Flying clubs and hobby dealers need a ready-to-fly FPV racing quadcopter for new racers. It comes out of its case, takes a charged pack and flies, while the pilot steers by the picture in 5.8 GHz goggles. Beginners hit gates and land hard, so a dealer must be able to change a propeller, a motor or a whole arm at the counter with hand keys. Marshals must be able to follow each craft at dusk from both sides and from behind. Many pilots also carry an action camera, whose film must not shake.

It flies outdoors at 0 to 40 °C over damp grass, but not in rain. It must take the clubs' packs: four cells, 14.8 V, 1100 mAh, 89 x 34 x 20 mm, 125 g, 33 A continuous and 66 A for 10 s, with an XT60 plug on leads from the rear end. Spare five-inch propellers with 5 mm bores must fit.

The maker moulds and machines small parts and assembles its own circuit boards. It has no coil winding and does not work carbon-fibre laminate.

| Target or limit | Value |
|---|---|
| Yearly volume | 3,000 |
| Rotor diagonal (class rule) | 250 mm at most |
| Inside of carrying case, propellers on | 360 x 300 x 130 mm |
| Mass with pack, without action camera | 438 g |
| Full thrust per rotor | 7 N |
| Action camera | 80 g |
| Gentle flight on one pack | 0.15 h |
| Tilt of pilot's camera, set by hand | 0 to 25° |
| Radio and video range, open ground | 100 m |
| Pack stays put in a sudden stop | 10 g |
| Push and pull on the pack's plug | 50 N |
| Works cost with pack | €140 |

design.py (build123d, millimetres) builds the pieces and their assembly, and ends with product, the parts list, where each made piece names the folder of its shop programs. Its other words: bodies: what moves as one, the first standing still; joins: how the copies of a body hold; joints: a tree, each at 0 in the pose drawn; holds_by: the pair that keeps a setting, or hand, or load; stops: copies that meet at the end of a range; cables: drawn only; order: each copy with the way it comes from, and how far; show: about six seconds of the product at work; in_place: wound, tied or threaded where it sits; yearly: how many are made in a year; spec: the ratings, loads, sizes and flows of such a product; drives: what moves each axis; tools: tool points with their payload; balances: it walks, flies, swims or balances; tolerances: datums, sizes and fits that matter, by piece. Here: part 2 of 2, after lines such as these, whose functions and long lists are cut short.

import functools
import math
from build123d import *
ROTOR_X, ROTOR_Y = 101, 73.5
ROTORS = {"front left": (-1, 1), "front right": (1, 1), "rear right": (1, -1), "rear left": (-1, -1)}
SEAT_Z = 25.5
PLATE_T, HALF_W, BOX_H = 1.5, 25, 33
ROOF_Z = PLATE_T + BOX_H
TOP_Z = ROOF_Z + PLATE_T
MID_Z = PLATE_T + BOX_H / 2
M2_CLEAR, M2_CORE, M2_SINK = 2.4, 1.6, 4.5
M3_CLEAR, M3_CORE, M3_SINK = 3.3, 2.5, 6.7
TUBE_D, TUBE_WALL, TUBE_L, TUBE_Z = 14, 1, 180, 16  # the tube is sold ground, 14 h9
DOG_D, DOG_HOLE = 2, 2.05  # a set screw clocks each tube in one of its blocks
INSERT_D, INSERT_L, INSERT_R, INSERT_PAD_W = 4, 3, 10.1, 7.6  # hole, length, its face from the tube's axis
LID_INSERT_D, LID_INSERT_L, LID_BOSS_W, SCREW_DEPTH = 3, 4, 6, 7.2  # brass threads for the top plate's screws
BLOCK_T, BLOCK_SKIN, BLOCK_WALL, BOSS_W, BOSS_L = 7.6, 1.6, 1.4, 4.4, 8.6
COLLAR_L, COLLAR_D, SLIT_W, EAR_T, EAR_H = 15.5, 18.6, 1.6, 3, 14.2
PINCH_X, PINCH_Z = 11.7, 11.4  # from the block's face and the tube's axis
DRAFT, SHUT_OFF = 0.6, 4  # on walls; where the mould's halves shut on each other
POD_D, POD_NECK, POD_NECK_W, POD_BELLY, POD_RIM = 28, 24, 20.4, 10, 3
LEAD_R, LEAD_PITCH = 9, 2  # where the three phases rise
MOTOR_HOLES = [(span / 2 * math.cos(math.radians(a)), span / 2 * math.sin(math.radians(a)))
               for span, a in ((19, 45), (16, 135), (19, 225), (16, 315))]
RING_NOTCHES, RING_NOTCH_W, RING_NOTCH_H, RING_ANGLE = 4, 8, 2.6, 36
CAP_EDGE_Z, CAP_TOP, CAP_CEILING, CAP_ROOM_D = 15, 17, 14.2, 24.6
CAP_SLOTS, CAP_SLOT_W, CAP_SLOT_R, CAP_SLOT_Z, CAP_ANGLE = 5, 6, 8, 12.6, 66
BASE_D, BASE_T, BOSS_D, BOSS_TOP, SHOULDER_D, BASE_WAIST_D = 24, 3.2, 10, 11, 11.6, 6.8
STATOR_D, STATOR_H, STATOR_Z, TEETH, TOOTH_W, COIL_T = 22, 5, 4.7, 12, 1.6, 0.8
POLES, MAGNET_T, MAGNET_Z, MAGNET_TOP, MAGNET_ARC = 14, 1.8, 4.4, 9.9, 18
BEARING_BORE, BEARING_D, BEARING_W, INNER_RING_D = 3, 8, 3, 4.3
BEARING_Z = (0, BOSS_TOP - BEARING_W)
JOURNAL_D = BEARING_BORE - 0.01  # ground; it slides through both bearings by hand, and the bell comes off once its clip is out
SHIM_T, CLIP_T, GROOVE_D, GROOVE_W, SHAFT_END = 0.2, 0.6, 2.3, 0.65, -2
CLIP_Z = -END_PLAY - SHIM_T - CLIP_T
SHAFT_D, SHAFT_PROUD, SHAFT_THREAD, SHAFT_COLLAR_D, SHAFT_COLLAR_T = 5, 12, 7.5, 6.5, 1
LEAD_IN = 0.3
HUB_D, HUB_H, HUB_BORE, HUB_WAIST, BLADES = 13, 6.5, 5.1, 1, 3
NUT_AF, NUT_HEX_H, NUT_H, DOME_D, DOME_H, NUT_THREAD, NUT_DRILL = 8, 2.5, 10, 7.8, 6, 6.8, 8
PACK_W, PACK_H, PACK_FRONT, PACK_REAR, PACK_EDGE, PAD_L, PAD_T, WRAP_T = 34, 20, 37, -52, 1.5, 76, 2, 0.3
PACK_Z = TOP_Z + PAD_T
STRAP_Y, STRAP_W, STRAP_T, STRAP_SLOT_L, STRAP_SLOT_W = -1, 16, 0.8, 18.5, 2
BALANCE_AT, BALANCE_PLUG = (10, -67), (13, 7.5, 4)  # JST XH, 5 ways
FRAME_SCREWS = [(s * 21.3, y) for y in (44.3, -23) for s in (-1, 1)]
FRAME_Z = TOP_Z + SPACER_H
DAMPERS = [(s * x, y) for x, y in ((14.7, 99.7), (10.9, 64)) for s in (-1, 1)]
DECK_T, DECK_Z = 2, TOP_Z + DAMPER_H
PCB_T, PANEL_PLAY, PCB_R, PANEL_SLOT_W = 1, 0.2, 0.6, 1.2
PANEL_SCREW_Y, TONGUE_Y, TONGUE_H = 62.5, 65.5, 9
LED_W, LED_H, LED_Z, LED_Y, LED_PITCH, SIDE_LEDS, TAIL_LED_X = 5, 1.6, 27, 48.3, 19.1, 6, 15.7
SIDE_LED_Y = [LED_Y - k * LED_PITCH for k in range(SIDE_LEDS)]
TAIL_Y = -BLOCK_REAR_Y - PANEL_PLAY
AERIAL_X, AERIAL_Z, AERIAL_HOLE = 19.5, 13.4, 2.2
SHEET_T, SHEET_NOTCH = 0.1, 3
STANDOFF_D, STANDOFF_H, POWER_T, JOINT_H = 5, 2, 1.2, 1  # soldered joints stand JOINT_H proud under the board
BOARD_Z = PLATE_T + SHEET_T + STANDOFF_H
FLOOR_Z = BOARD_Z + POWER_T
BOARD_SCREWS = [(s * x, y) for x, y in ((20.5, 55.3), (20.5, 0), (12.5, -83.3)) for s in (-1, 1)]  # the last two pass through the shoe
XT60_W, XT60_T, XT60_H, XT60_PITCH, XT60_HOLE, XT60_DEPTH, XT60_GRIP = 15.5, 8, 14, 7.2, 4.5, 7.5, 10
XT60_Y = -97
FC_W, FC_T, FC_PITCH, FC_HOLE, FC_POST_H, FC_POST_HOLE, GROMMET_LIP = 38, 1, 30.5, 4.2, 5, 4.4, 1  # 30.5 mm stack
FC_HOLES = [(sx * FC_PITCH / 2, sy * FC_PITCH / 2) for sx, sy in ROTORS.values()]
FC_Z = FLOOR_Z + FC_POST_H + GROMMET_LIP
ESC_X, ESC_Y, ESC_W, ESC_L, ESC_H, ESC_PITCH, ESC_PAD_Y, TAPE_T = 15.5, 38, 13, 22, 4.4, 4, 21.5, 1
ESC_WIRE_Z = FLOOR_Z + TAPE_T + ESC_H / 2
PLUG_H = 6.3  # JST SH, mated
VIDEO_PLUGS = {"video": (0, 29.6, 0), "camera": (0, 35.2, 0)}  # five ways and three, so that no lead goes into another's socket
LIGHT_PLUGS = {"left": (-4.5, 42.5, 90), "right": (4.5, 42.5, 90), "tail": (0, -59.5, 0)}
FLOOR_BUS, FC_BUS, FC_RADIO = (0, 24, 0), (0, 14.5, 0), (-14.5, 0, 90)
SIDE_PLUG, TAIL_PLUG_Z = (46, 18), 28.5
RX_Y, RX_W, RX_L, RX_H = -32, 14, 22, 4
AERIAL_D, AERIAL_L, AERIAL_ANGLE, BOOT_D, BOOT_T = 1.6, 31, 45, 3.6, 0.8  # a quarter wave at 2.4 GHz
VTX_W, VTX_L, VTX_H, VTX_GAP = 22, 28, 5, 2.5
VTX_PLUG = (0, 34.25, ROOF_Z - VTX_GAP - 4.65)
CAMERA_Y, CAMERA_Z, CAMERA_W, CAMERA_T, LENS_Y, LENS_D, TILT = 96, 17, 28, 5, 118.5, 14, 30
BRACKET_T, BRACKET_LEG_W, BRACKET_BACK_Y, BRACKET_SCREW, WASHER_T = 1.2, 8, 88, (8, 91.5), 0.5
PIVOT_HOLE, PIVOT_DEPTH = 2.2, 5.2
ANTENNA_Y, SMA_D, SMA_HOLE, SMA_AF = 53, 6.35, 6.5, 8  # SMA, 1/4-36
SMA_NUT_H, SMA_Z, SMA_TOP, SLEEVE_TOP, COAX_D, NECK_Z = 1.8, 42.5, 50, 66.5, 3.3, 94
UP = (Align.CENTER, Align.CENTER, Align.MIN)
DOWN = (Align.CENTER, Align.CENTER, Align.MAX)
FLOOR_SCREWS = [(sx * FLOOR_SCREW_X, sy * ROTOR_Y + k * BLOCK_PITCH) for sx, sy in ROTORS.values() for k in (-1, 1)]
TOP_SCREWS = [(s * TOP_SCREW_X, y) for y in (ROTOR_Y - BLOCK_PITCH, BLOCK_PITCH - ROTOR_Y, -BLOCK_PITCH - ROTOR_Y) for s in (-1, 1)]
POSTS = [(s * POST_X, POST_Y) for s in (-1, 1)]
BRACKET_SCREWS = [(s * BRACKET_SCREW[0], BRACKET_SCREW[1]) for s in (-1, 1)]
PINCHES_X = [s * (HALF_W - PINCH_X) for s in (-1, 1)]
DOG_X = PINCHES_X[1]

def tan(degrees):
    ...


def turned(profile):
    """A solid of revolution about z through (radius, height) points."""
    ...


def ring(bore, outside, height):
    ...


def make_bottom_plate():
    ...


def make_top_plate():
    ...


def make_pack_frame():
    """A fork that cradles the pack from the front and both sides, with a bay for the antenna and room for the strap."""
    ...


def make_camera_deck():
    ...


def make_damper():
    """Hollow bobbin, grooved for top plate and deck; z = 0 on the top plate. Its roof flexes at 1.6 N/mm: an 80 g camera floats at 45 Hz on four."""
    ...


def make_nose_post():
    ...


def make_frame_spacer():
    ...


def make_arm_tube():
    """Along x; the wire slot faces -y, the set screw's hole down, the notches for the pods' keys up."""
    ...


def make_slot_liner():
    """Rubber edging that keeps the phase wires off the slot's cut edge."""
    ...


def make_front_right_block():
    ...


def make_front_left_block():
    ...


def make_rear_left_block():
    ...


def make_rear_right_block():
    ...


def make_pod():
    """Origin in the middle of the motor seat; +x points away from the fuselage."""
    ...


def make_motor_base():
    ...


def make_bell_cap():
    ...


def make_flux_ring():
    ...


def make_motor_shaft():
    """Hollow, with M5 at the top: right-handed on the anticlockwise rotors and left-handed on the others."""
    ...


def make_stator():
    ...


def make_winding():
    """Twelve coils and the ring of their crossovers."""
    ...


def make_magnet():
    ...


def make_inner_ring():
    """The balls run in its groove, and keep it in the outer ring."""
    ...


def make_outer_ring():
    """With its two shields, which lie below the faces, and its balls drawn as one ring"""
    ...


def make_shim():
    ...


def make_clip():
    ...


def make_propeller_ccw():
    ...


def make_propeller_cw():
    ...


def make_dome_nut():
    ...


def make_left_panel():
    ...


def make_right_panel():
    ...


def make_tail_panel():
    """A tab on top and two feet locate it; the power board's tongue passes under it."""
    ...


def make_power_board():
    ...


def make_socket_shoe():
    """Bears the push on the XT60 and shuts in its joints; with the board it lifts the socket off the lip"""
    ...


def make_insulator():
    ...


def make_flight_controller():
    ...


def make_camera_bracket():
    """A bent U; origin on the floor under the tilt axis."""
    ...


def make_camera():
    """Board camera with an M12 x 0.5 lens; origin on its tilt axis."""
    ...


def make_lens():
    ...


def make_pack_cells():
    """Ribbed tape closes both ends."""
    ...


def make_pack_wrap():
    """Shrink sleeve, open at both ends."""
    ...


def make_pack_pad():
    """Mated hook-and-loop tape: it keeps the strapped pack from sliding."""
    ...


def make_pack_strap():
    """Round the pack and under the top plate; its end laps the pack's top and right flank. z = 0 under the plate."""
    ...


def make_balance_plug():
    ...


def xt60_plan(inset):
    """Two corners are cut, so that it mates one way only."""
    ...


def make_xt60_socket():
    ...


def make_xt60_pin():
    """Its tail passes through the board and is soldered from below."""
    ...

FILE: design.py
def make_xt60_plug():
    """On the pack's lead, with finger grooves; z = 0 on the socket's rim."""
    with BuildPart() as plug:
        extrude(xt60_plan(0), XT60_GRIP)
        extrude(xt60_plan(0.72), 0.2 - XT60_DEPTH)
        with GridLocations(XT60_PITCH, 0, 2, 1):
            Hole(1.75, XT60_DEPTH)
        with Locations(*[(s * XT60_W / 2, 0, k * XT60_GRIP / 5) for s in (-1, 1) for k in range(1, 5)]):
            Box(0.8, XT60_T, 0.8, mode=Mode.SUBTRACT)
    return plug.part


def signal_plug(ways):
    """JST SH header with its keyed plug in it."""
    with BuildPart() as plug:
        Box(ways + 2, 2.9, 4.25, align=UP)
        Box(ways + 1, 2.2, PLUG_H, align=UP)
        with Locations((0, 0, PLUG_H)):
            Box(ways + 3, 2.8, 1, align=DOWN)
    return plug.part


def make_led():
    with BuildPart() as led:
        Box(LED_W, LED_W, LED_H, align=UP)
        with Locations((0, 0, LED_H)):
            Hole(2, 0.1)
    return led.part


def make_speed_controller():
    """In its sleeve: six transistors on one face, processor and capacitors on the other."""
    with BuildPart() as esc:
        Box(ESC_W, ESC_L - 6, ESC_H, align=UP)
        fillet(esc.edges().filter_by(Axis.Y), 1)
        with Locations((0, 0, ESC_H / 2)):
            Box(ESC_W - 1, ESC_L, 1.2)
            with GridLocations(ESC_PITCH, ESC_L - 2.4, 3, 2):
                Box(2.6, 2.4, 2.2)
    return esc.part


def tape(width, length):
    with BuildPart() as strip:
        Box(width, length, TAPE_T, align=UP)
    return strip.part


def make_receiver():
    with BuildPart() as receiver:
        Box(RX_W, RX_L, RX_H, align=UP)
        fillet(receiver.edges().filter_by(Axis.Y), 1)
    return receiver.part


def make_aerial():
    """A sleeved whip that buttons into the tail panel, set toward +x; z = 0 on the panel's inner face."""
    boot, neck, root = BOOT_D / 2, AERIAL_HOLE / 2, PCB_T + BOOT_T
    with BuildPart() as aerial:
        with BuildLine(Plane.XZ):
            bend = JernArc((0, root), (0, 1), 3 * AERIAL_D, -AERIAL_ANGLE)
            PolarLine(bend @ 1, AERIAL_L, 90 - AERIAL_ANGLE)
        with BuildSketch(Plane.XY.offset(root)):
            Circle(AERIAL_D / 2)
        sweep()
        add(turned([(0, -BOOT_T), (neck, -BOOT_T), (boot - LEAD_IN, 0), (neck, 0), (neck, PCB_T), (boot, PCB_T), (boot, root), (0, root)]))
    return aerial.part


def make_video_transmitter():
    """Hangs on its SMA jack; z = 0 under the top plate."""
    with BuildPart() as vtx:
        with Locations((0, 5 - VTX_L / 2, -VTX_GAP - 2)):
            Box(VTX_W, VTX_L, 1.2, align=DOWN)
            with Locations((0, 2.5, 0)):
                Box(VTX_W - 3, VTX_L - 9, VTX_H - 2, align=DOWN)
            with Locations((0, -5, 0)):
                Box(VTX_W - 5, VTX_L - 14, 2, align=UP)
    return vtx.part


def make_sma_jack():
    with BuildPart() as jack:
        Box(SMA_AF, SMA_AF, VTX_GAP + 2, align=DOWN)
        Cylinder(SMA_D / 2, SMA_Z + 4 - ROOF_Z, align=UP)
    return jack.part


def hex_nut(across, height, bore, depth=None):
    with BuildPart() as nut:
        with BuildSketch():
            RegularPolygon(across / 2, 6, major_radius=False)
        extrude(amount=height)
        corner, edge = across * 0.58, across * 0.08 * tan(30)
        add(turned([(0, 0), (across / 2 - 0.05, 0), (corner, edge), (corner, height - edge), (across / 2 - 0.05, height), (0, height)]), mode=Mode.INTERSECT)
        Cylinder(bore / 2, depth or height, align=UP, mode=Mode.SUBTRACT)
    return nut.part


def make_antenna_sleeve():
    step = SLEEVE_TOP - SMA_TOP
    return turned([(COAX_D / 2, 0), (3.1, 0), (3.1, step - 5), (2.3, step - 4.5), (2.3, step), (COAX_D / 2, step)])


def make_antenna_stem():
    with BuildPart() as stem:
        Cylinder(COAX_D / 2, NECK_Z - SMA_TOP + 12, align=UP)
    return stem.part


def make_antenna_cap():
    """Mushroom radome over the lobes; z = 0 under its neck."""
    with BuildPart() as cap:
        with BuildSketch(Plane.XZ):
            with BuildLine():
                Polyline((0, 12), (COAX_D / 2, 12), (COAX_D / 2, 0), (3.7, 0), (3.7, 10.4), (17, 10.4), (19, 12.6), (19, 18.5))
                Spline((19, 18.5), (13.5, 21.8), (7.5, 23.4), (3.5, 23.1), (0, 22.8), tangents=((-1, 0.75), (-1, 0)))
                Line((0, 22.8), (0, 12))
            make_face()
        revolve(axis=Axis.Z)
    return cap.part


def make_stack_post():
    with BuildPart() as post:
        Cylinder(3, FC_POST_H, align=UP)
        Cylinder(FC_POST_HOLE / 2 - 0.1, POWER_T - 0.1, align=DOWN)
        Hole(1.5)
    return post.part


def make_grommet():
    neck, lip = FC_HOLE / 2, 3.1
    return turned([(1.5, -GROMMET_LIP), (lip, -GROMMET_LIP), (lip, 0), (neck, 0), (neck, FC_T), (lip, FC_T), (lip, FC_T + GROMMET_LIP), (1.5, FC_T + GROMMET_LIP)])


def screw(profile, key, top, depth):
    with BuildPart() as part:
        add(turned(profile))
        with BuildSketch(Plane.XY.offset(top)):
            RegularPolygon(key / 2, 6, major_radius=False)
        extrude(amount=-depth, mode=Mode.SUBTRACT)
    return part.part


def shank(d, length):
    return [(d / 2, 0.12 * d - length), (0.38 * d, -length), (0, -length)]


def sunk_screw(d, length, head, key):
    return screw([(0, 0), (head / 2, 0), (d / 2, (d - head) / 2), *shank(d, length)], key, 0, 0.4 * d)


def cap_screw(length):
    return screw([(0, 2), (1.75, 2), (1.9, 1.8), (1.9, 0), (1, 0), *shank(2, length)], 1.5, 2, 1.1)


def button_screw(length):
    return screw([(0, 1.65), (1.3, 1.65), (2.2, 1.15), (2.85, 0.3), (2.85, 0), (1.5, 0), *shank(3, length)], 2, 1.65, 1)


def heat_insert(d, outside, length):
    with BuildPart() as insert:
        Cylinder(outside / 2, length, align=DOWN)
        Hole(d / 2)
    return insert.part


def make_set_screw():
    """M3 x 4 with a dog point; z = 0 at the shoulder that bears on the tube."""
    return screw([(0, 3), (1.25, 3), (1.5, 2.75), (1.5, 0), (DOG_D / 2, 0), (DOG_D / 2, -1), (0, -1)], 1.5, 3, 1.4)


# Places

FLIP = Rot(180, 0, 0)
SEATS = [Pos(sx * ROTOR_X, sy * ROTOR_Y, SEAT_Z) for sx, sy in ROTORS.values()]
PODS = [seat * Rot(0, 0, 90 - 90 * sx) for seat, (sx, sy) in zip(SEATS, ROTORS.values())]
CW_SEATS, CCW_SEATS = SEATS[0::2], SEATS[1::2]
ARMS = [Location((0, ROTOR_Y, TUBE_Z)), Location((0, -ROTOR_Y, TUBE_Z), (0, 0, 180))]
SIDES = [Plane((s * (HALF_W - PCB_T), 0, MID_Z), x_dir=(0, s, 0), z_dir=(s, 0, 0)).location for s in (-1, 1)]
TAIL = Plane((0, TAIL_Y, MID_Z), x_dir=(1, 0, 0), z_dir=(0, -1, 0)).location
EAR_Y = SLIT_W / 2 + EAR_T - (PINCH_X - BLOCK_SKIN) * tan(DRAFT)


def facing(at, way):
    return Plane(at, z_dir=way).location


def on_board(place, z):
    return Location((place[0], place[1], z), (0, 0, place[2]))


if __name__ == "__main__":
    tube, pod, damper, post, spacer = make_arm_tube(), make_pod(), make_damper(), make_nose_post(), make_frame_spacer()
    base, cap, flux, shaft, nut = make_motor_base(), make_bell_cap(), make_flux_ring(), make_motor_shaft(), make_dome_nut()
    stator, winding, magnet, shim, clip = make_stator(), make_winding(), make_magnet(), make_shim(), make_clip()
    inner, outer, cw, ccw = make_inner_ring(), make_outer_ring(), make_propeller_cw(), make_propeller_ccw()
    pin, led, plug3, plug4, plug5, plug10 = make_xt60_pin(), make_led(), signal_plug(3), signal_plug(4), signal_plug(5), signal_plug(10)
    esc, esc_tape, stack_post, grommet = make_speed_controller(), tape(ESC_W - 2, ESC_L - 6), make_stack_post(), make_grommet()
    plate_screw, motor_screw, set_screw = sunk_screw(2, 8, M2_SINK, 1.3), sunk_screw(3, 6, M3_SINK, 2), make_set_screw()
    short_screw, long_screw, pivot_screw, stack_screw = cap_screw(8), cap_screw(10), cap_screw(6), button_screw(8)
    insert, lid_insert, liner = heat_insert(3, INSERT_D, INSERT_L), heat_insert(2, LID_INSERT_D, LID_INSERT_L), make_slot_liner()
    standoff, aerial = ring(2.2, STANDOFF_D, STANDOFF_H), make_aerial()
    bracket_screw, m2_nut, washer = sunk_screw(2, 5, M2_SINK, 1.3), hex_nut(4, 1.6, 2), ring(2.1, 6, WASHER_T)
    assembly = Compound(children=[
        Location((0, 0, 0)) * make_bottom_plate(),  # Bottom plate-1
        Location((0, 0, ROOF_Z)) * make_top_plate(),  # Top plate-1
        Location((0, 0, FRAME_Z)) * make_pack_frame(),  # Pack frame-1
        *[Location((x, y, TOP_Z)) * spacer for x, y in FRAME_SCREWS],  # Frame spacer
        Location((0, 0, DECK_Z)) * make_camera_deck(),  # Camera deck-1
        *[Location((x, y, TOP_Z)) * damper for x, y in DAMPERS],  # Damper
        *[Location((x, y, PLATE_T), (0, 0, 30)) * post for x, y in POSTS],  # Nose post
        *[arm * tube for arm in ARMS],  # Arm tube
        *[arm * liner for arm in ARMS],  # Slot liner
        ARMS[0] * Pos(-HALF_W, 0, 0) * make_front_left_block(),  # Front left block-1
        ARMS[0] * Pos(HALF_W, 0, 0) * make_front_right_block(),  # Front right block-1
        ARMS[1] * Pos(-HALF_W, 0, 0) * make_rear_right_block(),  # Rear right block-1
        ARMS[1] * Pos(HALF_W, 0, 0) * make_rear_left_block(),  # Rear left block-1
        *[place * pod for place in PODS],  # Pod
        *[place * base for place in PODS],  # Motor base
        *[place * stator for place in PODS],  # Stator
        *[place * winding for place in PODS],  # Stator winding
        *[seat * Pos(0, 0, z) * outer for seat in SEATS for z in BEARING_Z],  # Bearing outer ring
        *[seat * Pos(0, 0, z) * inner for seat in SEATS for z in BEARING_Z],  # Bearing inner ring
        *[seat * Rot(0, 0, CAP_ANGLE) * cap for seat in SEATS],  # Bell cap
        *[seat * Rot(0, 0, RING_ANGLE) * flux for seat in SEATS],  # Flux ring
        *[seat * Rot(0, 0, CAP_ANGLE - MAGNET_ARC / 2 + 360 * k / POLES) * magnet for seat in SEATS for k in range(POLES)],  # Magnet
        *[seat * shaft for seat in CW_SEATS],  # Shaft CW
        *[seat * shaft for seat in CCW_SEATS],  # Shaft CCW
        *[seat * Pos(0, 0, CLIP_Z + CLIP_T) * shim for seat in SEATS],  # Shim
        *[seat * Pos(0, 0, CLIP_Z) * clip for seat in SEATS],  # Shaft clip
        *[seat * Pos(0, 0, CAP_TOP) * cw for seat in CW_SEATS],  # Propeller CW
        *[seat * Pos(0, 0, CAP_TOP) * Rot(0, 0, 180) * ccw for seat in CCW_SEATS],  # Propeller CCW
        *[seat * Pos(0, 0, CAP_TOP + HUB_H) * Rot(0, 0, 35) * nut for seat in CW_SEATS],  # Dome nut CW
        *[seat * Pos(0, 0, CAP_TOP + HUB_H) * Rot(0, 0, 45) * nut for seat in CCW_SEATS],  # Dome nut CCW
        SIDES[0] * make_left_panel(),  # Left panel-1
        SIDES[1] * make_right_panel(),  # Right panel-1
        TAIL * make_tail_panel(),  # Tail panel-1
        *[side * Pos(s * y, LED_Z - MID_Z, PCB_T) * led for s, side in zip((-1, 1), SIDES) for y in SIDE_LED_Y],  # LED
        *[TAIL * Pos(s * TAIL_LED_X, LED_Z - MID_Z, PCB_T) * led for s in (-1, 1)],  # LED
        Location((0, 0, PLATE_T)) * make_insulator(),  # Insulator-1
        *[Location((x, y, PLATE_T + SHEET_T)) * standoff for x, y in BOARD_SCREWS[:-2]],  # Board spacer
        Location((0, 0, PLATE_T + SHEET_T)) * make_socket_shoe(),  # Socket shoe-1
        Location((0, 0, BOARD_Z)) * make_power_board(),  # Power board-1
        Location((0, 0, FC_Z)) * make_flight_controller(),  # Flight controller-1
        *[Location((x, y, FLOOR_Z)) * stack_post for x, y in FC_HOLES],  # Stack post
        *[Location((x, y, FC_Z)) * grommet for x, y in FC_HOLES],  # Grommet
        Location((0, XT60_Y, FLOOR_Z)) * make_xt60_socket(),  # XT60 socket-1
        *[Location((s * XT60_PITCH / 2, XT60_Y, FLOOR_Z)) * pin for s in (-1, 1)],  # XT60 pin
        Location((0, XT60_Y, FLOOR_Z + XT60_H)) * make_xt60_plug(),  # XT60 plug-1
        *[on_board(place, FLOOR_Z) * plug4 for place in LIGHT_PLUGS.values()],  # Signal plug
        on_board(FC_RADIO, FC_Z + FC_T) * plug4,  # Signal plug
        *[side * Pos(s * SIDE_PLUG[0], SIDE_PLUG[1] - MID_Z, 0) * FLIP * plug4 for s, side in zip((-1, 1), SIDES)],  # Signal plug
        TAIL * Pos(0, TAIL_PLUG_Z - MID_Z, 0) * FLIP * plug4,  # Signal plug
        on_board(VIDEO_PLUGS["camera"], FLOOR_Z) * plug3,  # Video plug-1
        on_board(VIDEO_PLUGS["video"], FLOOR_Z) * plug5,  # Transmitter plug-1
        Location(VTX_PLUG, (90, 0, 0)) * plug5,  # Transmitter plug-2
        on_board(FLOOR_BUS, FLOOR_Z) * plug10,  # Bus plug-1
        on_board(FC_BUS, FC_Z + FC_T) * plug10,  # Bus plug-2
        *[Location((sx * ESC_X, sy * ESC_Y, FLOOR_Z)) * esc_tape for sx, sy in ROTORS.values()],  # Controller tape
        *[Location((sx * ESC_X, sy * ESC_Y, FLOOR_Z + TAPE_T)) * esc for sx, sy in ROTORS.values()],  # Speed controller
        Location((0, RX_Y, FLOOR_Z)) * tape(RX_W - 2, RX_L - 2),  # Receiver tape-1
        Location((0, RX_Y, FLOOR_Z + TAPE_T)) * make_receiver(),  # Receiver-1
        *[TAIL * Location((s * AERIAL_X, AERIAL_Z - MID_Z, 0), (0, 0, 90 - 90 * s)) * aerial for s in (-1, 1)],  # Aerial
        Location((0, ANTENNA_Y, ROOF_Z)) * make_video_transmitter(),  # Video transmitter-1
        Location((0, ANTENNA_Y, ROOF_Z)) * make_sma_jack(),  # SMA jack-1
        Location((0, ANTENNA_Y, TOP_Z)) * hex_nut(SMA_AF, SMA_NUT_H, SMA_D),  # SMA nut-1
        Location((0, ANTENNA_Y, SMA_Z), (0, 0, 30)) * hex_nut(SMA_AF - 0.5, SMA_TOP - SMA_Z, SMA_D, 4),  # Antenna plug-1
        Location((0, ANTENNA_Y, SMA_TOP)) * make_antenna_sleeve(),  # Antenna sleeve-1
        Location((0, ANTENNA_Y, SMA_TOP)) * make_antenna_stem(),  # Antenna stem-1
        Location((0, ANTENNA_Y, NECK_Z)) * make_antenna_cap(),  # Antenna cap-1
        Location((0, CAMERA_Y, PLATE_T)) * make_camera_bracket(),  # Camera bracket-1
        Location((0, CAMERA_Y, CAMERA_Z)) * make_camera(),  # Camera-1
        facing((0, LENS_Y - 1, CAMERA_Z), (0, 1, 0)) * make_lens(),  # Camera lens-1
        *[facing((s * CAMERA_W / 2, CAMERA_Y, CAMERA_Z), (s, 0, 0)) * washer for s in (-1, 1)],  # Friction washer
        Location((0, 0, TOP_Z)) * make_pack_pad(),  # Pack pad-1
        Location((0, 0, PACK_Z)) * make_pack_wrap(),  # Battery wrap-1
        Location((0, 0, PACK_Z)) * make_pack_cells(),  # Battery cells-1
        Location((*BALANCE_AT, TOP_Z)) * make_balance_plug(),  # Balance plug-1
        Location((0, STRAP_Y, ROOF_Z)) * make_pack_strap(),  # Pack strap-1
        *[Location((x, y, 0)) * FLIP * plate_screw for x, y in FLOOR_SCREWS + POSTS],  # Plate screw
        *[Location((x, y, TOP_Z)) * plate_screw for x, y in TOP_SCREWS + POSTS],  # Plate screw
        *[Location((x, y, 0)) * FLIP * plate_screw for x, y in BOARD_SCREWS],  # Plate screw
        *[Location((x, y, ROOF_Z)) * lid_insert for x, y in TOP_SCREWS],  # Lid insert
        *[place * Pos(x, y, -POD_RIM) * FLIP * motor_screw for place in PODS for x, y in MOTOR_HOLES],  # Motor screw
        *[arm * Pos(DOG_X, 0, -INSERT_R) * FLIP * insert for arm in ARMS],  # Insert
        *[arm * Pos(DOG_X, 0, -TUBE_D / 2) * FLIP * set_screw for arm in ARMS],  # Set screw
        *[arm * facing((x, -EAR_Y, PINCH_Z), (0, -1, 0)) * long_screw for arm in ARMS for x in PINCHES_X],  # Long screw
        *[Location((x, y, FRAME_Z + PLATE_T)) * long_screw for x, y in FRAME_SCREWS],  # Long screw
        *[arm * Location((x, EAR_Y, PINCH_Z), (-90, 0, 0)) * m2_nut for arm in ARMS for x in PINCHES_X],  # Nut
        *[Location((x, y, ROOF_Z), (180, 0, 30)) * m2_nut for x, y in FRAME_SCREWS],  # Nut
        *[Location((x, y, PLATE_T + BRACKET_T)) * m2_nut for x, y in BRACKET_SCREWS],  # Nut
        *[Location((x, y, FLOOR_Z)) * m2_nut for x, y in BOARD_SCREWS],  # Nut
        *[Location((x, y, 0)) * FLIP * bracket_screw for x, y in BRACKET_SCREWS],  # Bracket screw
        *[side * Pos(k * PANEL_SCREW_Y, 0, PCB_T) * short_screw for side in SIDES for k in (-1, 1)],  # Panel screw
        *[facing((s * (CAMERA_W / 2 + WASHER_T + BRACKET_T), CAMERA_Y, CAMERA_Z), (s, 0, 0)) * pivot_screw for s in (-1, 1)],  # Pivot screw
        *[Location((x, y, FC_Z + FC_T + GROMMET_LIP)) * stack_screw for x, y in FC_HOLES],  # Stack screw
    ])


def copies(name, first, last=None):
    return [f"{name}-{k}" for k in range(first, (last or first) + 1)]


def thread(d, pitch, start, end, male=False):
    return {"male": male, "d": d, "pitch": pitch, "from": list(start), "to": list(end)}


def made(folder, material, finish, **more):
    return {"folder": folder, "material": material, "finish": finish, **more}


def bought(name, material, finish, grams, **more):
    return {"bought": name, "material": material, "finish": finish, "grams": grams, **more}


def lead(d, colour, corners, first="frame"):
    """A cable along straight runs between corners, each corner rounded."""
    points, radius = [Vector(c) for c in corners], 3.3 * d
    marks = [(points[0], points[1] - points[0])]
    for before, corner, after in zip(points, points[1:], points[2:]):
        come, go = (corner - before).normalized(), (after - corner).normalized()
        half = math.radians(come.get_angle(go)) / 2
        if half > 0.01:
            middle = corner + (go - come).normalized() * radius * (1 / math.cos(half) - 1)
            marks += [(corner - come * radius * math.tan(half), come), *[(middle, come + go)] * (half > 0.3), (corner + go * radius * math.tan(half), go)]
    marks.append((points[-1], points[-1] - points[-2]))
    marks = [mark for k, mark in enumerate(marks) if k == 0 or (mark[0] - marks[k - 1][0]).length > 0.2]
    return {"d": d, "finish": f"{colour} rubber",
            "through": [[first if k == 0 else "frame", [round(v, 2) for v in at], [round(v, 3) for v in way.normalized()]] for k, (at, way) in enumerate(marks)]}


def rotor_leads(sx, sy):
    """Supply and signal from the power board to a controller, and its three phases through the tube to the motor."""
    near, far = ESC_Y - ESC_L / 2, ESC_Y + ESC_L / 2
    leads = [lead(d, colour, [(sx * ESC_X + k * ESC_PITCH, sy * ESC_PAD_Y, FLOOR_Z), (sx * ESC_X + k * ESC_PITCH, sy * (near - 3.1), ESC_WIRE_Z),
                              (sx * ESC_X + k * ESC_PITCH, sy * near, ESC_WIRE_Z)]) for k, d, colour in ((1, 1.7, "red"), (0, 0.9, "white"), (-1, 1.7, "black"))]
    for k in (-1, 0, 1):
        x, z, y, twist = ESC_X + k * ESC_PITCH, TUBE_Z + k * LEAD_PITCH, ROTOR_Y + k * LEAD_PITCH, k * LEAD_PITCH / math.sqrt(2)
        way = [(x, far, ESC_WIRE_Z), (x, far + 4.2, ESC_WIRE_Z), (1.8, ROTOR_Y - 10.5, z), (1.8, ROTOR_Y, z), (ROTOR_X / 3, ROTOR_Y, z),
               (ROTOR_X / 2, ROTOR_Y + twist, TUBE_Z + twist), (ROTOR_X * 2 / 3, y, TUBE_Z), (ROTOR_X - LEAD_R, y, TUBE_Z), (ROTOR_X - LEAD_R, y, SEAT_Z + STATOR_Z - 1.2)]
        leads.append(lead(1.7, "black", [(sx * a, sy * b, c) for a, b, c in way]))
    return leads


def pack_leads():
    """Out of the pack's rear end: two to its plug on the tail, and the balance lead, too short to reach a propeller."""
    end, level, (x, y), low = PACK_REAR + WRAP_T, PACK_Z + PACK_H / 2, BALANCE_AT, TOP_Z + BALANCE_PLUG[2] / 2
    leads = [lead(3.5, colour, [(pin, end, level), (pin, XT60_Y, level), (pin, XT60_Y, FLOOR_Z + XT60_H + XT60_GRIP)])
             for pin, colour in ((-XT60_PITCH / 2, "red"), (XT60_PITCH / 2, "black"))]
    return [*leads, lead(1.3, "black", [(x, end + 1, level - 4), (x, end - 2.5, level - 4), (x, end - 8.5, low), (x, y + BALANCE_PLUG[1] / 2, low)])]


def signal_leads():
    floor_top, fc_top, rx_z = FLOOR_Z + PLUG_H, FC_Z + FC_T + PLUG_H, FLOOR_Z + TAPE_T + RX_H / 2
    video, camera, tail = VIDEO_PLUGS["video"][1], VIDEO_PLUGS["camera"][1], LIGHT_PLUGS["tail"][1]
    _, vtx_y, vtx_z = VTX_PLUG
    leads = [lead(1.4, "white", [(0, FLOOR_BUS[1], floor_top), (0, FLOOR_BUS[1], fc_top + 5), (0, FC_BUS[1], fc_top + 5), (0, FC_BUS[1], fc_top)]),
             lead(1.2, "white", [(-5, RX_Y + 5, rx_z + RX_H / 2), (-5, RX_Y + 5, fc_top + 5), (FC_RADIO[0], 0, fc_top + 5), (FC_RADIO[0], 0, fc_top)]),
             lead(1.4, "yellow", [(0, CAMERA_Y - CAMERA_T / 2, 24), (0, 88, 24), (5, 81, 24.6), (0, 70, 24.6), (0, camera, 24.6), (0, camera, floor_top)], first="camera"),
             lead(1.4, "white", [(0, tail, floor_top), (0, tail, TAIL_PLUG_Z), (0, TAIL_Y + PLUG_H, TAIL_PLUG_Z)])]
    # The top plate's only lead lies in a loop that lets it lift 70 mm.
    leads.append(lead(1.4, "red", [(0, video, floor_top), (0, video, 21), (13, 19, 22), (13, -7, vtx_z), (0, -7, vtx_z), (0, vtx_y - PLUG_H, vtx_z)]))
    for s, name in ((-1, "left"), (1, "right")):
        # A loop lets each side panel come 40 mm away, to be unplugged.
        x, y, _ = LIGHT_PLUGS[name]
        leads.append(lead(1.4, "white", [(x, y, floor_top), (x, y, 16), (x, 21, 16), (s * 16, 21, 16), (s * 12, *SIDE_PLUG), (s * (HALF_W - PCB_T - PLUG_H), *SIDE_PLUG)]))
        # Each aerial's coax passes under the rear tube.
        behind = TAIL_Y + 4.1
        way = [(5.5, RX_Y - RX_L / 2, rx_z), (7.3, RX_Y - RX_L / 2 - 3, rx_z), (7.3, behind, rx_z - 0.5), (7.3, behind, AERIAL_Z), (AERIAL_X, behind, AERIAL_Z), (AERIAL_X, TAIL_Y + BOOT_T, AERIAL_Z)]
        leads.append(lead(0.8, "grey", [(s * a, b, c) for a, b, c in way]))
    return leads


def put(names, way=None, travel=30):
    return {"put": [names] if isinstance(names, str) else names, **({"from": list(way), "travel": travel} if way else {})}


ABOVE, BELOW = (0, 0, 1), (0, 0, -1)
BLOCKS = ["Front left block-1", "Front right block-1", "Rear right block-1", "Rear left block-1"]
FLOOR_PLUGS = [*copies("Signal plug", 1, 3), "Video plug-1", "Transmitter plug-1", "Bus plug-1"]

INSERTS = {BLOCKS[1]: "Insert-1", BLOCKS[3]: "Insert-2"}
LID_INSERTS = dict(zip(BLOCKS, (["Lid insert-1"], ["Lid insert-2"], ["Lid insert-4", "Lid insert-6"], ["Lid insert-3", "Lid insert-5"])))


def handed(name, n):
    """The copy on rotor n; odd ones turn clockwise."""
    return f"{name} {'CW' if n % 2 else 'CCW'}-{(n + 1) // 2}"


def magnets(n):
    return copies("Magnet", POLES * (n - 1) + 1, POLES * n)


def motor_steps(n):
    """The bell is balanced with putty inside its rim once the magnets have set."""
    bell = [put(f"Bell cap-{n}"), put(handed("Shaft", n), BELOW), put(f"Flux ring-{n}", BELOW), put(magnets(n), BELOW)]
    return [put(f"Motor base-{n}"),
            put([f"Bearing outer ring-{2 * n - 1}", f"Bearing inner ring-{2 * n - 1}"], BELOW), put([f"Bearing outer ring-{2 * n}", f"Bearing inner ring-{2 * n}"], ABOVE),
            put([f"Stator-{n}", f"Stator winding-{n}"], ABOVE), {"group": f"bell {n}", "steps": bell}, put(f"@bell {n}", ABOVE),
            put(f"Shim-{n}", BELOW), put(f"Shaft clip-{n}", (-1, 0, 0), 20)]


def arm_steps(a):
    inward = (0, 2 * a - 3, 0)
    steps = [put(f"Arm tube-{a}"), put(f"Slot liner-{a}", inward)]
    for n in (2 * a - 1, 2 * a):
        outward = (list(ROTORS.values())[n - 1][0], 0, 0)
        block = BLOCKS[n - 1]
        inserts = [put(LID_INSERTS[block], ABOVE), *([put(INSERTS[block], BELOW)] if block in INSERTS else [])]
        steps += [{"group": block, "steps": [put(block), *inserts]}, put(f"@{block}", outward, 90), put(f"Pod-{n}", outward)]
    steps.append(put(f"Set screw-{a}", BELOW))
    for n in (2 * a - 1, 2 * a):
        steps += [{"group": f"motor {n}", "steps": motor_steps(n)}, put(f"@motor {n}", ABOVE), put(copies("Motor screw", 4 * n - 3, 4 * n), BELOW)]
    return steps


def fit_arm(name, a):
    """The collars are pinched last, once the floor's screws have spaced the blocks."""
    return [{"group": name, "steps": arm_steps(a)}, put(f"@{name}", ABOVE, 50), put(copies("Plate screw", 4 * a - 3, 4 * a), BELOW),
            put(copies("Long screw", 2 * a - 1, 2 * a), (0, 2 * a - 3, 0)), put(copies("Nut", 2 * a - 1, 2 * a), (0, 3 - 2 * a, 0))]


def panel_steps(name, leds, plug, out):
    return [{"group": name, "steps": [put(f"{name}-1"), put(leds, out), put(plug, [-v for v in out])]}]


CARBON = "phenolic laminate"
CARBON_LOOK, NYLON, ALUMINIUM, ANODISED = "#1c1c1e plastic", "PA6-GF30", "aluminium 6061-T6", "black anodised"
CLEAR_NYLON = "PA6"  # unfilled and dyed, so translucent; unlike polycarbonate it fills an aerofoil's thin edges
PACK = "LiPo battery pack 4S 14.8 V 1100 mAh 30C, 60C for 10 s"
STATOR = "wound brushless motor stator 2205, 12 slots, 2300 rpm/V, 14.8 V 20 A"
BEARING = "ball bearing MR83ZZ 3x8x3"
ANTENNA, VTX = "mushroom antenna 5.8 GHz RHCP, SMA", "video transmitter 5.8 GHz 600 mW with overlay and its voltage sense input, 12 V 3 W"
CAMERA, XT60 = "FPV camera 1000 TVL, M12 lens, 12 V 1 W", "XT60 connector, male, 60 A"

SHAFT_THREADS = [thread(SHAFT_D, 0.8, (0, 0, CAP_TOP + SHAFT_PROUD), (0, 0, CAP_TOP + SHAFT_PROUD - SHAFT_THREAD), True)]
NUT_THREADS = [thread(SHAFT_D, 0.8, (0, 0, 0), (0, 0, NUT_THREAD))]
LEFT_SHAFT_THREADS, LEFT_NUT_THREADS = ([{**cut, "left": True} for cut in threads] for threads in (SHAFT_THREADS, NUT_THREADS))
SMA_PITCH = 0.706

product = {
    "name": "FPV racing quadcopter 250",
    "yearly": 3000,
    "pieces": {
        "Bottom plate": made("bottom_plate", CARBON, CARBON_LOOK),
        "Top plate": made("top_plate", CARBON, CARBON_LOOK),
        "Pack frame": made("pack_frame", CARBON, CARBON_LOOK),
        "Camera deck": made("camera_deck", CARBON, CARBON_LOOK),
        "Arm tube": made("arm_tube", CARBON, CARBON_LOOK),
        "Frame spacer": made("frame_spacer", ALUMINIUM, ANODISED),
        "Nose post": made("nose_post", ALUMINIUM, ANODISED),
        "Damper": made("damper", "silicone", "#e3262c plastic"),
        "Front left block": made("front_left_block", NYLON, CARBON_LOOK),
        "Front right block": made("front_right_block", NYLON, CARBON_LOOK),
        "Rear right block": made("rear_right_block", NYLON, CARBON_LOOK),
        "Rear left block": made("rear_left_block", NYLON, CARBON_LOOK),
        "Pod": made("pod", NYLON, "#2c2c2e plastic"),
        "Motor base": made("motor_base", ALUMINIUM, ANODISED),
        "Bell cap": made("bell_cap", ALUMINIUM, ANODISED),
        "Flux ring": made("flux_ring", "mild steel S235", "blackened steel"),
        "Shaft CW": made("shaft_cw", "stainless steel 420", "stainless steel", threads=LEFT_SHAFT_THREADS),
        "Shaft CCW": made("shaft_ccw", "stainless steel 420", "stainless steel", threads=SHAFT_THREADS),
        "Dome nut CW": made("dome_nut_cw", ALUMINIUM, ANODISED, threads=LEFT_NUT_THREADS),
        "Dome nut CCW": made("dome_nut_ccw", ALUMINIUM, ANODISED, threads=NUT_THREADS),
        "Propeller CW": made("propeller_cw", CLEAR_NYLON, "#f6464e plastic"),
        "Propeller CCW": made("propeller_ccw", CLEAR_NYLON, "#f6464e plastic"),
        "Left panel": made("left_panel", "FR4", CARBON_LOOK),
        "Right panel": made("right_panel", "FR4", CARBON_LOOK),
        "Tail panel": made("tail_panel", "FR4", CARBON_LOOK),
        "Power board": made("power_board", "FR4", CARBON_LOOK),
        "Flight controller": made("flight_controller", "FR4", "#1d4f9c plastic"),
        "Insulator": made("insulator", "PET", "black plastic"),
        "Socket shoe": made("socket_shoe", "acetal (POM)", CARBON_LOOK),
        "Camera bracket": made("camera_bracket", "aluminium 5052-H32", ANODISED),
        "Stator": bought(STATOR, "electrical steel M270-35A", "steel", 5.5),
        "Stator winding": bought(STATOR, "copper", "copper", 4),
        "Magnet": bought("arc magnet NdFeB N52, 4 x 5.5 x 1.8", "NdFeB", "nickel", 0.28),
        "Bearing outer ring": bought(BEARING, "bearing steel 100Cr6", "steel", 0.45),
        "Bearing inner ring": bought(BEARING, "bearing steel 100Cr6", "steel", 0.15),
        "Shim": bought("shim washer 3 x 4.5 x 0.2", "brass C260", "brass", 0.015),
        "Shaft clip": {"bought": "DIN6799 2.3"},
        "LED": bought("LED WS2812B 5050 RGB, 5 V 60 mA", "PA6", "#f4f4ee plastic", 0.1),
        "Stack post": bought("solder-in spacer M3 x 5", "steel", "steel", 0.88, threads=[thread(3, 0.5, (0, 0, FC_POST_H), (0, 0, 0.1 - POWER_T))]),
        "Board spacer": bought("nylon spacer 2.2 x 5 x 2", "PA6", "black plastic", 0.04),
        "Grommet": bought("silicone damping grommet M3", "silicone", "#e3262c plastic", 0.1),
        "XT60 socket": bought(XT60, "PA6", "#f0a030 plastic", 1.2),
        "XT60 pin": bought(XT60, "brass C360", "gold", 0.9),
        "XT60 plug": bought("XT60 connector, female, 60 A, on the pack's lead", "PA6", "#f0a030 plastic", 3.5),
        "Signal plug": bought("JST SH connector, 4 ways, header and plug, 1 A", "PA6", "#ece6d4 plastic", 0.15),
        "Video plug": bought("JST SH connector, 3 ways, header and plug, 1 A", "PA6", "#ece6d4 plastic", 0.12),
        "Transmitter plug": bought("JST SH connector, 5 ways, header and plug, 1 A", "PA6", "#ece6d4 plastic", 0.18),
        "Bus plug": bought("JST SH connector, 10 ways, header and plug, 1 A", "PA6", "#ece6d4 plastic", 0.3),
        "Controller tape": bought("double-sided foam tape 11 x 16 x 1", "foam", "grey plastic", 0.05),
        "Receiver tape": bought("double-sided foam tape 12 x 20 x 1", "foam", "grey plastic", 0.05),
        "Speed controller": bought("brushless speed controller (ESC) 20 A, 2-4S 16.8 V, with stall and short-circuit cut-off", "FR4", "#242426 plastic", 4),
        "Receiver": bought("radio receiver 2.4 GHz, 8 channels, serial output, 5 V 0.3 W", "FR4", "#3a3a3e plastic", 2),
        "Aerial": bought("receiver aerial 2.4 GHz, sleeved whip with grommet and U.FL lead", "silicone", "black rubber", 0.2),
        "Video transmitter": bought(VTX, "FR4", "steel", 4.5),
        "SMA jack": bought(VTX, "brass C360", "gold", 2, threads=[thread(SMA_D, SMA_PITCH, (0, 0, SMA_Z + 4 - ROOF_Z), (0, 0, 0.5), True)]),
        "SMA nut": bought("SMA bulkhead nut 1/4-36", "brass C360", "gold", 0.4, threads=[thread(SMA_D, SMA_PITCH, (0, 0, 0), (0, 0, SMA_NUT_H))]),
        "Antenna plug": bought(ANTENNA, "brass C360", "gold", 1.8, threads=[thread(SMA_D, SMA_PITCH, (0, 0, 0), (0, 0, 4))]),
        "Antenna sleeve": bought(ANTENNA, "PVC", "#2a2a2c plastic", 0.3),
        "Antenna stem": bought(ANTENNA, "copper", "#e3262c plastic", 2.2),
        "Antenna cap": bought(ANTENNA, "ABS", "#2a2a2c plastic", 4.5),
        "Camera": bought(CAMERA, "ABS", "#202022 plastic", 9, threads=[thread(2, 0.4, (s * CAMERA_W / 2, 0, 0), (s * (CAMERA_W / 2 - PIVOT_DEPTH), 0, 0)) for s in (-1, 1)]),
        "Camera lens": bought(CAMERA, "glass", "#4f9c8c plastic", 0.3),
        "Friction washer": bought("rubber washer 2.1 x 6 x 0.6", "rubber NBR", "black rubber", 0.02),  # drawn as its screw squeezes it
        "Pack pad": bought("self-adhesive hook-and-loop pad, mated", "fabric", "black plastic", 1),
        "Pack strap": bought("hook-and-loop battery strap 16 x 170", "fabric", "black rubber", 1.5),
        "Balance plug": bought("JST XH connector, 5 ways, on the pack's balance lead", "PA6", "black plastic", 0.3),
        "Battery wrap": bought(PACK, "PVC", "#242426 plastic", 3),
        "Battery cells": bought(PACK, "lithium polymer", "#e6e4de plastic", 118),
        "Plate screw": {"bought": "ISO10642 M2x8", "finish": "blackened steel"},
        "Bracket screw": {"bought": "ISO10642 M2x5", "finish": "blackened steel"},
        "Motor screw": {"bought": "ISO10642 M3x6", "finish": "blackened steel"},
        "Insert": {"bought": "INSERT M3x3"},
        "Lid insert": {"bought": "INSERT M2x4"},
        "Slot liner": bought("rubber edge grommet for a 13 x 7 slot in a 1 mm wall", "silicone", "black rubber", 0.07),
        "Set screw": bought("set screw with dog point, ISO 4028 M3x4", "steel", "blackened steel", 0.15, threads=[thread(3, 0.5, (0, 0, 3), (0, 0, 0), True)]),
        "Long screw": {"bought": "ISO4762 M2x10", "finish": "blackened steel"},
        "Panel screw": {"bought": "ISO4762 M2x8", "finish": "blackened steel"},
        # The pivot screws go in dry: their nylon patch holds them, and any liquid would crack the camera's ABS.
        "Pivot screw": bought("socket cap screw M2x6 with nylon thread lock patch", "steel", "blackened steel", 0.3, threads=[thread(2, 0.4, (0, 0, 0), (0, 0, -6), True)]),
        "Stack screw": bought("nylon button head screw M3x8", "PA6", "black plastic", 0.09, threads=[thread(3, 0.5, (0, 0, 0), (0, 0, -8), True)]),
        "Nut": {"bought": "ISO4032 M2", "finish": "blackened steel"},
    },
    # The faces that set each bell's end play: both bearing shoulders from the base's underside, and the groove's flank from the shaft's shoulder.
    "tolerances": {
        "Motor base": {"features": [{"at": [(BASE_WAIST_D + BEARING_D) / 4, 0, z], "place": 0.02} for z in (BEARING_W, BEARING_Z[1])]},
        **{name: {"features": [{"at": [(GROOVE_D + JOURNAL_D) / 4, 0, CLIP_Z], "place": 0.03}]} for name in ("Shaft CW", "Shaft CCW")},
    },
    "bodies": {
        "frame": ["Bottom plate-1"],
        **{f"{name} rotor": [f"Bell cap-{n}", f"Flux ring-{n}", handed("Shaft", n), handed("Propeller", n), handed("Dome nut", n), f"Shim-{n}",
                             f"Shaft clip-{n}", *copies("Bearing inner ring", 2 * n - 1, 2 * n), *magnets(n)] for n, name in enumerate(ROTORS, 1)},
        "camera": ["Camera-1", "Camera lens-1", *copies("Pivot screw", 1, 2), *copies("Friction washer", 1, 2)],
    },
    "joins": [
        *[join for n in range(1, 5) for join in (
            [f"Bearing outer ring-{2 * n - 1}", f"Motor base-{n}", "press"], [f"Bearing outer ring-{2 * n}", f"Motor base-{n}", "press"],
            [f"Stator-{n}", f"Motor base-{n}", "glue"], [handed("Shaft", n), f"Bell cap-{n}", "press"], [f"Flux ring-{n}", f"Bell cap-{n}", "glue"],
            *([magnet, f"Flux ring-{n}", "glue"] for magnet in magnets(n)),
            [BLOCKS[n - 1], f"Arm tube-{(n + 1) // 2}", "clamp"],
            [f"Pod-{n}", f"Arm tube-{(n + 1) // 2}", "glue"],  # toughened epoxy on primed faces, 450 mm2 in shear, cured in a jig
            [f"Stack post-{n}", "Power board-1", "solder"],
            [f"Controller tape-{n}", "Power board-1", "glue"], [f"Speed controller-{n}", f"Controller tape-{n}", "glue"])],
        # The inserts are knurled, and sunk in hot
        *[[insert, block, "press"] for block, insert in INSERTS.items()], *[[insert, block, "press"] for block in BLOCKS for insert in LID_INSERTS[block]],
        *[[led, panel, "solder"] for panel, first, last in (("Left panel-1", 1, 6), ("Right panel-1", 7, 12), ("Tail panel-1", 13, 14)) for led in copies("LED", first, last)],
        # A plug and its header are drawn as one; only the header is soldered
        *[[part, "Power board-1", "solder"] for part in [*copies("XT60 pin", 1, 2), *FLOOR_PLUGS]],
        ["Signal plug-4", "Flight controller-1", "solder"], ["Signal plug-5", "Left panel-1", "solder"], ["Signal plug-6", "Right panel-1", "solder"],
        ["Signal plug-7", "Tail panel-1", "solder"], ["Transmitter plug-2", "Video transmitter-1", "solder"], ["Bus plug-2", "Flight controller-1", "solder"],
        ["XT60 plug-1", "XT60 pin-1", "press"], ["XT60 plug-1", "XT60 pin-2", "press"],  # sprung contacts that part by hand
        ["Camera lens-1", "Camera-1", "glue"],
        *([pivot, "Camera-1", "glue"] for pivot in copies("Pivot screw", 1, 2)),  # locked by their nylon patch
        ["Receiver tape-1", "Power board-1", "glue"], ["Receiver-1", "Receiver tape-1", "glue"],
        *([aerial, "Tail panel-1", "snap"] for aerial in copies("Aerial", 1, 2)),  # each grommet is tight in its hole, and keeps its angle
        ["Pack pad-1", "Top plate-1", "glue"], ["Pack strap-1", "Top plate-1", "tie"], ["Pack strap-1", "Battery wrap-1", "tie"],
        # Screws in metal threads take a thread locker that a key undoes
        *[[screw, f"Motor base-{n}", "glue"] for n in range(1, 5) for screw in copies("Motor screw", 4 * n - 3, 4 * n)],
        *[[screw, held, "glue"] for screw, held in zip(
            [*copies("Long screw", 1, 8), *copies("Bracket screw", 1, 2), *copies("Plate screw", 19, 24), *copies("Set screw", 1, 2),
             *copies("Plate screw", 9, 10), *copies("Plate screw", 17, 18)],
            [*copies("Nut", 1, 16), *copies("Insert", 1, 2), *copies("Nose post", 1, 2) * 2])],
    ],
    "joints": [
        *[{"name": name, "type": "hinge", "on": "frame", "moves": f"{name} rotor", "at": [sx * ROTOR_X, sy * ROTOR_Y, SEAT_Z], "axis": [0, 0, sx * sy]}
          for name, (sx, sy) in ROTORS.items()],
        {"name": "camera tilt", "type": "hinge", "on": "frame", "moves": "camera", "at": [0, CAMERA_Y, CAMERA_Z], "axis": [1, 0, 0], "range": [0, TILT],
         "holds_by": ["Friction washer-1", "Camera bracket-1"]},
    ],
    "stops": [{"joint": "camera tilt", "at": 0, "between": ["Camera-1", "Nut-9"]}, {"joint": "camera tilt", "at": TILT, "between": ["Camera-1", "Top plate-1"]}],
    # Direct drive: 4.15 mN m/A gives 0.05 N m at 12 A and 0.083 at 20 A; 2300 rpm/V gives 34,000 rpm at 14.8 V.
    "drives": [{"joint": name, "by": [f"Stator-{n}", f"Flux ring-{n}"], "rated": 0.05, "peak": 0.083, "speed": 204000, "brake": False} for n, name in enumerate(ROTORS, 1)],
    "tools": [{"on": "Camera deck-1", "at": [0, 82, DECK_Z + DECK_T], "payload_kg": 0.08}],
    "balances": True,
    # Rails
    #   14.8 V: pack, 14 AWG lead, the XT60 on the tail, four shunts, planes of the power board; 5 A in a hover.
    #     The flight controller reads the shunts, and holds the throttles to 60 A in all for 10 s and to the pack's 33 A after that.
    #     The controllers step the voltage down: 33 A gives each motor 12 A at 9 V (rated torque, 4.9 N of thrust at 18,000 rpm),
    #     and 60 A gives each 17 A at 11.5 V (7 N at 22,000 rpm); to steer, one motor takes its 20 A while the opposite one slows.
    #   12 V, 0.4 A: 2 A fuse and converter U2 on the power board; yellow lead to the camera (three-way plug), red lead to the video transmitter (five-way plugs).
    #     Both carry the video too, and the red one the pack's voltage from behind the fuse, which the overlay shows to the pilot.
    #   5 V, 1.2 A: the same fuse and converter U1; flight controller (ten-way lead), receiver, buzzer, and the three light panels (white leads, four-way plugs).
    #   3.3 V, 0.1 A: regulator on the flight controller, for processor and inertial sensor.
    # Each motor: a 20 A controller, fed by a red and a black 20 AWG wire, its throttle in a white one; three black 20 AWG phases in the tube.
    # The controllers commutate on back EMF and brake electrically: there is no encoder, brake or stop button.
    # Disarming, the receiver's failsafe or the pack's plug, in the open on the tail, stops all four. As on any racer, the motors have no fuse and the pack no cut-out:
    # the flight controller reads its voltage and current and sounds the buzzer, and it is charged off the craft.
    # A lead of several cores is drawn as one round cable; the two grey ones feed the receiver's aerials, which stand at 90 degrees behind the tail
    "cables": [*(cable for sx, sy in ROTORS.values() for cable in rotor_leads(sx, sy)), *pack_leads(), *signal_leads()],
    # Leads are threaded, soldered and plugged in as the pieces at their ends go in
    "order": [
        put("Bottom plate-1"), put("Insulator-1", ABOVE), put(copies("Plate screw", 19, 24), BELOW), put([*copies("Board spacer", 1, 4), "Socket shoe-1"], ABOVE),
        {"group": "power", "steps": [
            put("Power board-1"), put(copies("Stack post", 1, 4), ABOVE), put(FLOOR_PLUGS, ABOVE),
            put(["XT60 socket-1", *copies("XT60 pin", 1, 2)], ABOVE), put([*copies("Controller tape", 1, 4), "Receiver tape-1"], ABOVE),
            put([*copies("Speed controller", 1, 4), "Receiver-1"], ABOVE)]},
        put("@power", ABOVE), put(copies("Nut", 11, 16), ABOVE),
        put("Camera bracket-1", ABOVE), put(copies("Bracket screw", 1, 2), BELOW), put(copies("Nut", 9, 10), ABOVE),
        *fit_arm("front arm", 1), *fit_arm("rear arm", 2),
        {"group": "controller", "steps": [put("Flight controller-1"), put(["Signal plug-4", "Bus plug-2"], ABOVE), put(copies("Grommet", 1, 4), ABOVE)]},
        put("@controller", ABOVE), put(copies("Stack screw", 1, 4), ABOVE),
        put(["Camera-1", "Camera lens-1"], ABOVE, 40), put(copies("Friction washer", 1, 2), ABOVE),
        put("Pivot screw-1", (-1, 0, 0)), put("Pivot screw-2", (1, 0, 0)),
        put(copies("Nose post", 1, 2), ABOVE), put(copies("Plate screw", 9, 10), BELOW),
        *panel_steps("Tail panel", copies("LED", 13, 14), "Signal plug-7", (0, -1, 0)), put("@Tail panel", ABOVE, 40), put(copies("Aerial", 1, 2), (0, -1, 0)),
        {"group": "lid", "steps": [
            put("Top plate-1"), put(copies("Frame spacer", 1, 4), ABOVE), put("Pack frame-1", ABOVE), put(copies("Long screw", 5, 8), ABOVE), put(copies("Nut", 5, 8), BELOW),
            put(["Video transmitter-1", "SMA jack-1"], BELOW), put("SMA nut-1", ABOVE), put("Transmitter plug-2", BELOW),
            put(copies("Damper", 1, 4), ABOVE), put("Camera deck-1", ABOVE), put("Pack pad-1", ABOVE)]},
        put("@lid", ABOVE), put(copies("Plate screw", 11, 18), ABOVE),
        # The side panels go on last: every plug is reached through the open flanks.
        *panel_steps("Left panel", copies("LED", 1, 6), "Signal plug-5", (-1, 0, 0)), put("@Left panel", (-1, 0, 0), 20), put(copies("Panel screw", 1, 2), (-1, 0, 0)),
        *panel_steps("Right panel", copies("LED", 7, 12), "Signal plug-6", (1, 0, 0)), put("@Right panel", (1, 0, 0), 20), put(copies("Panel screw", 3, 4), (1, 0, 0)),
        put(["Antenna plug-1", "Antenna sleeve-1", "Antenna stem-1", "Antenna cap-1"], ABOVE),
        put([handed("Propeller", n) for n in range(1, 5)], ABOVE), put([handed("Dome nut", n) for n in range(1, 5)], ABOVE),
        put(["Battery wrap-1", "Battery cells-1", "Balance plug-1"], ABOVE), {**put("Pack strap-1"), "in_place": "threaded"}, put("XT60 plug-1", ABOVE),
    ],
    "show": [
        {"move": {"camera tilt": 25}, "seconds": 1},
        {"light": True, "move": {name: 360 for name in ROTORS}, "seconds": 1.2},
        {"move": {name: 2880 for name in ROTORS}, "seconds": 3, "steady": True},
        {"move": {"camera tilt": 0, **{name: 3240 for name in ROTORS}}, "seconds": 1},
    ],
    "spec": {"grams": 438, "volts": 14.8, "run_hours": 0.15,
             "loads": [{"on": f"Pod-{n}", "newtons": 7, "way": [0, 0, 1], "at": [sx * ROTOR_X, sy * ROTOR_Y, SEAT_Z]} for n, (sx, sy) in enumerate(ROTORS.values(), 1)]},
}
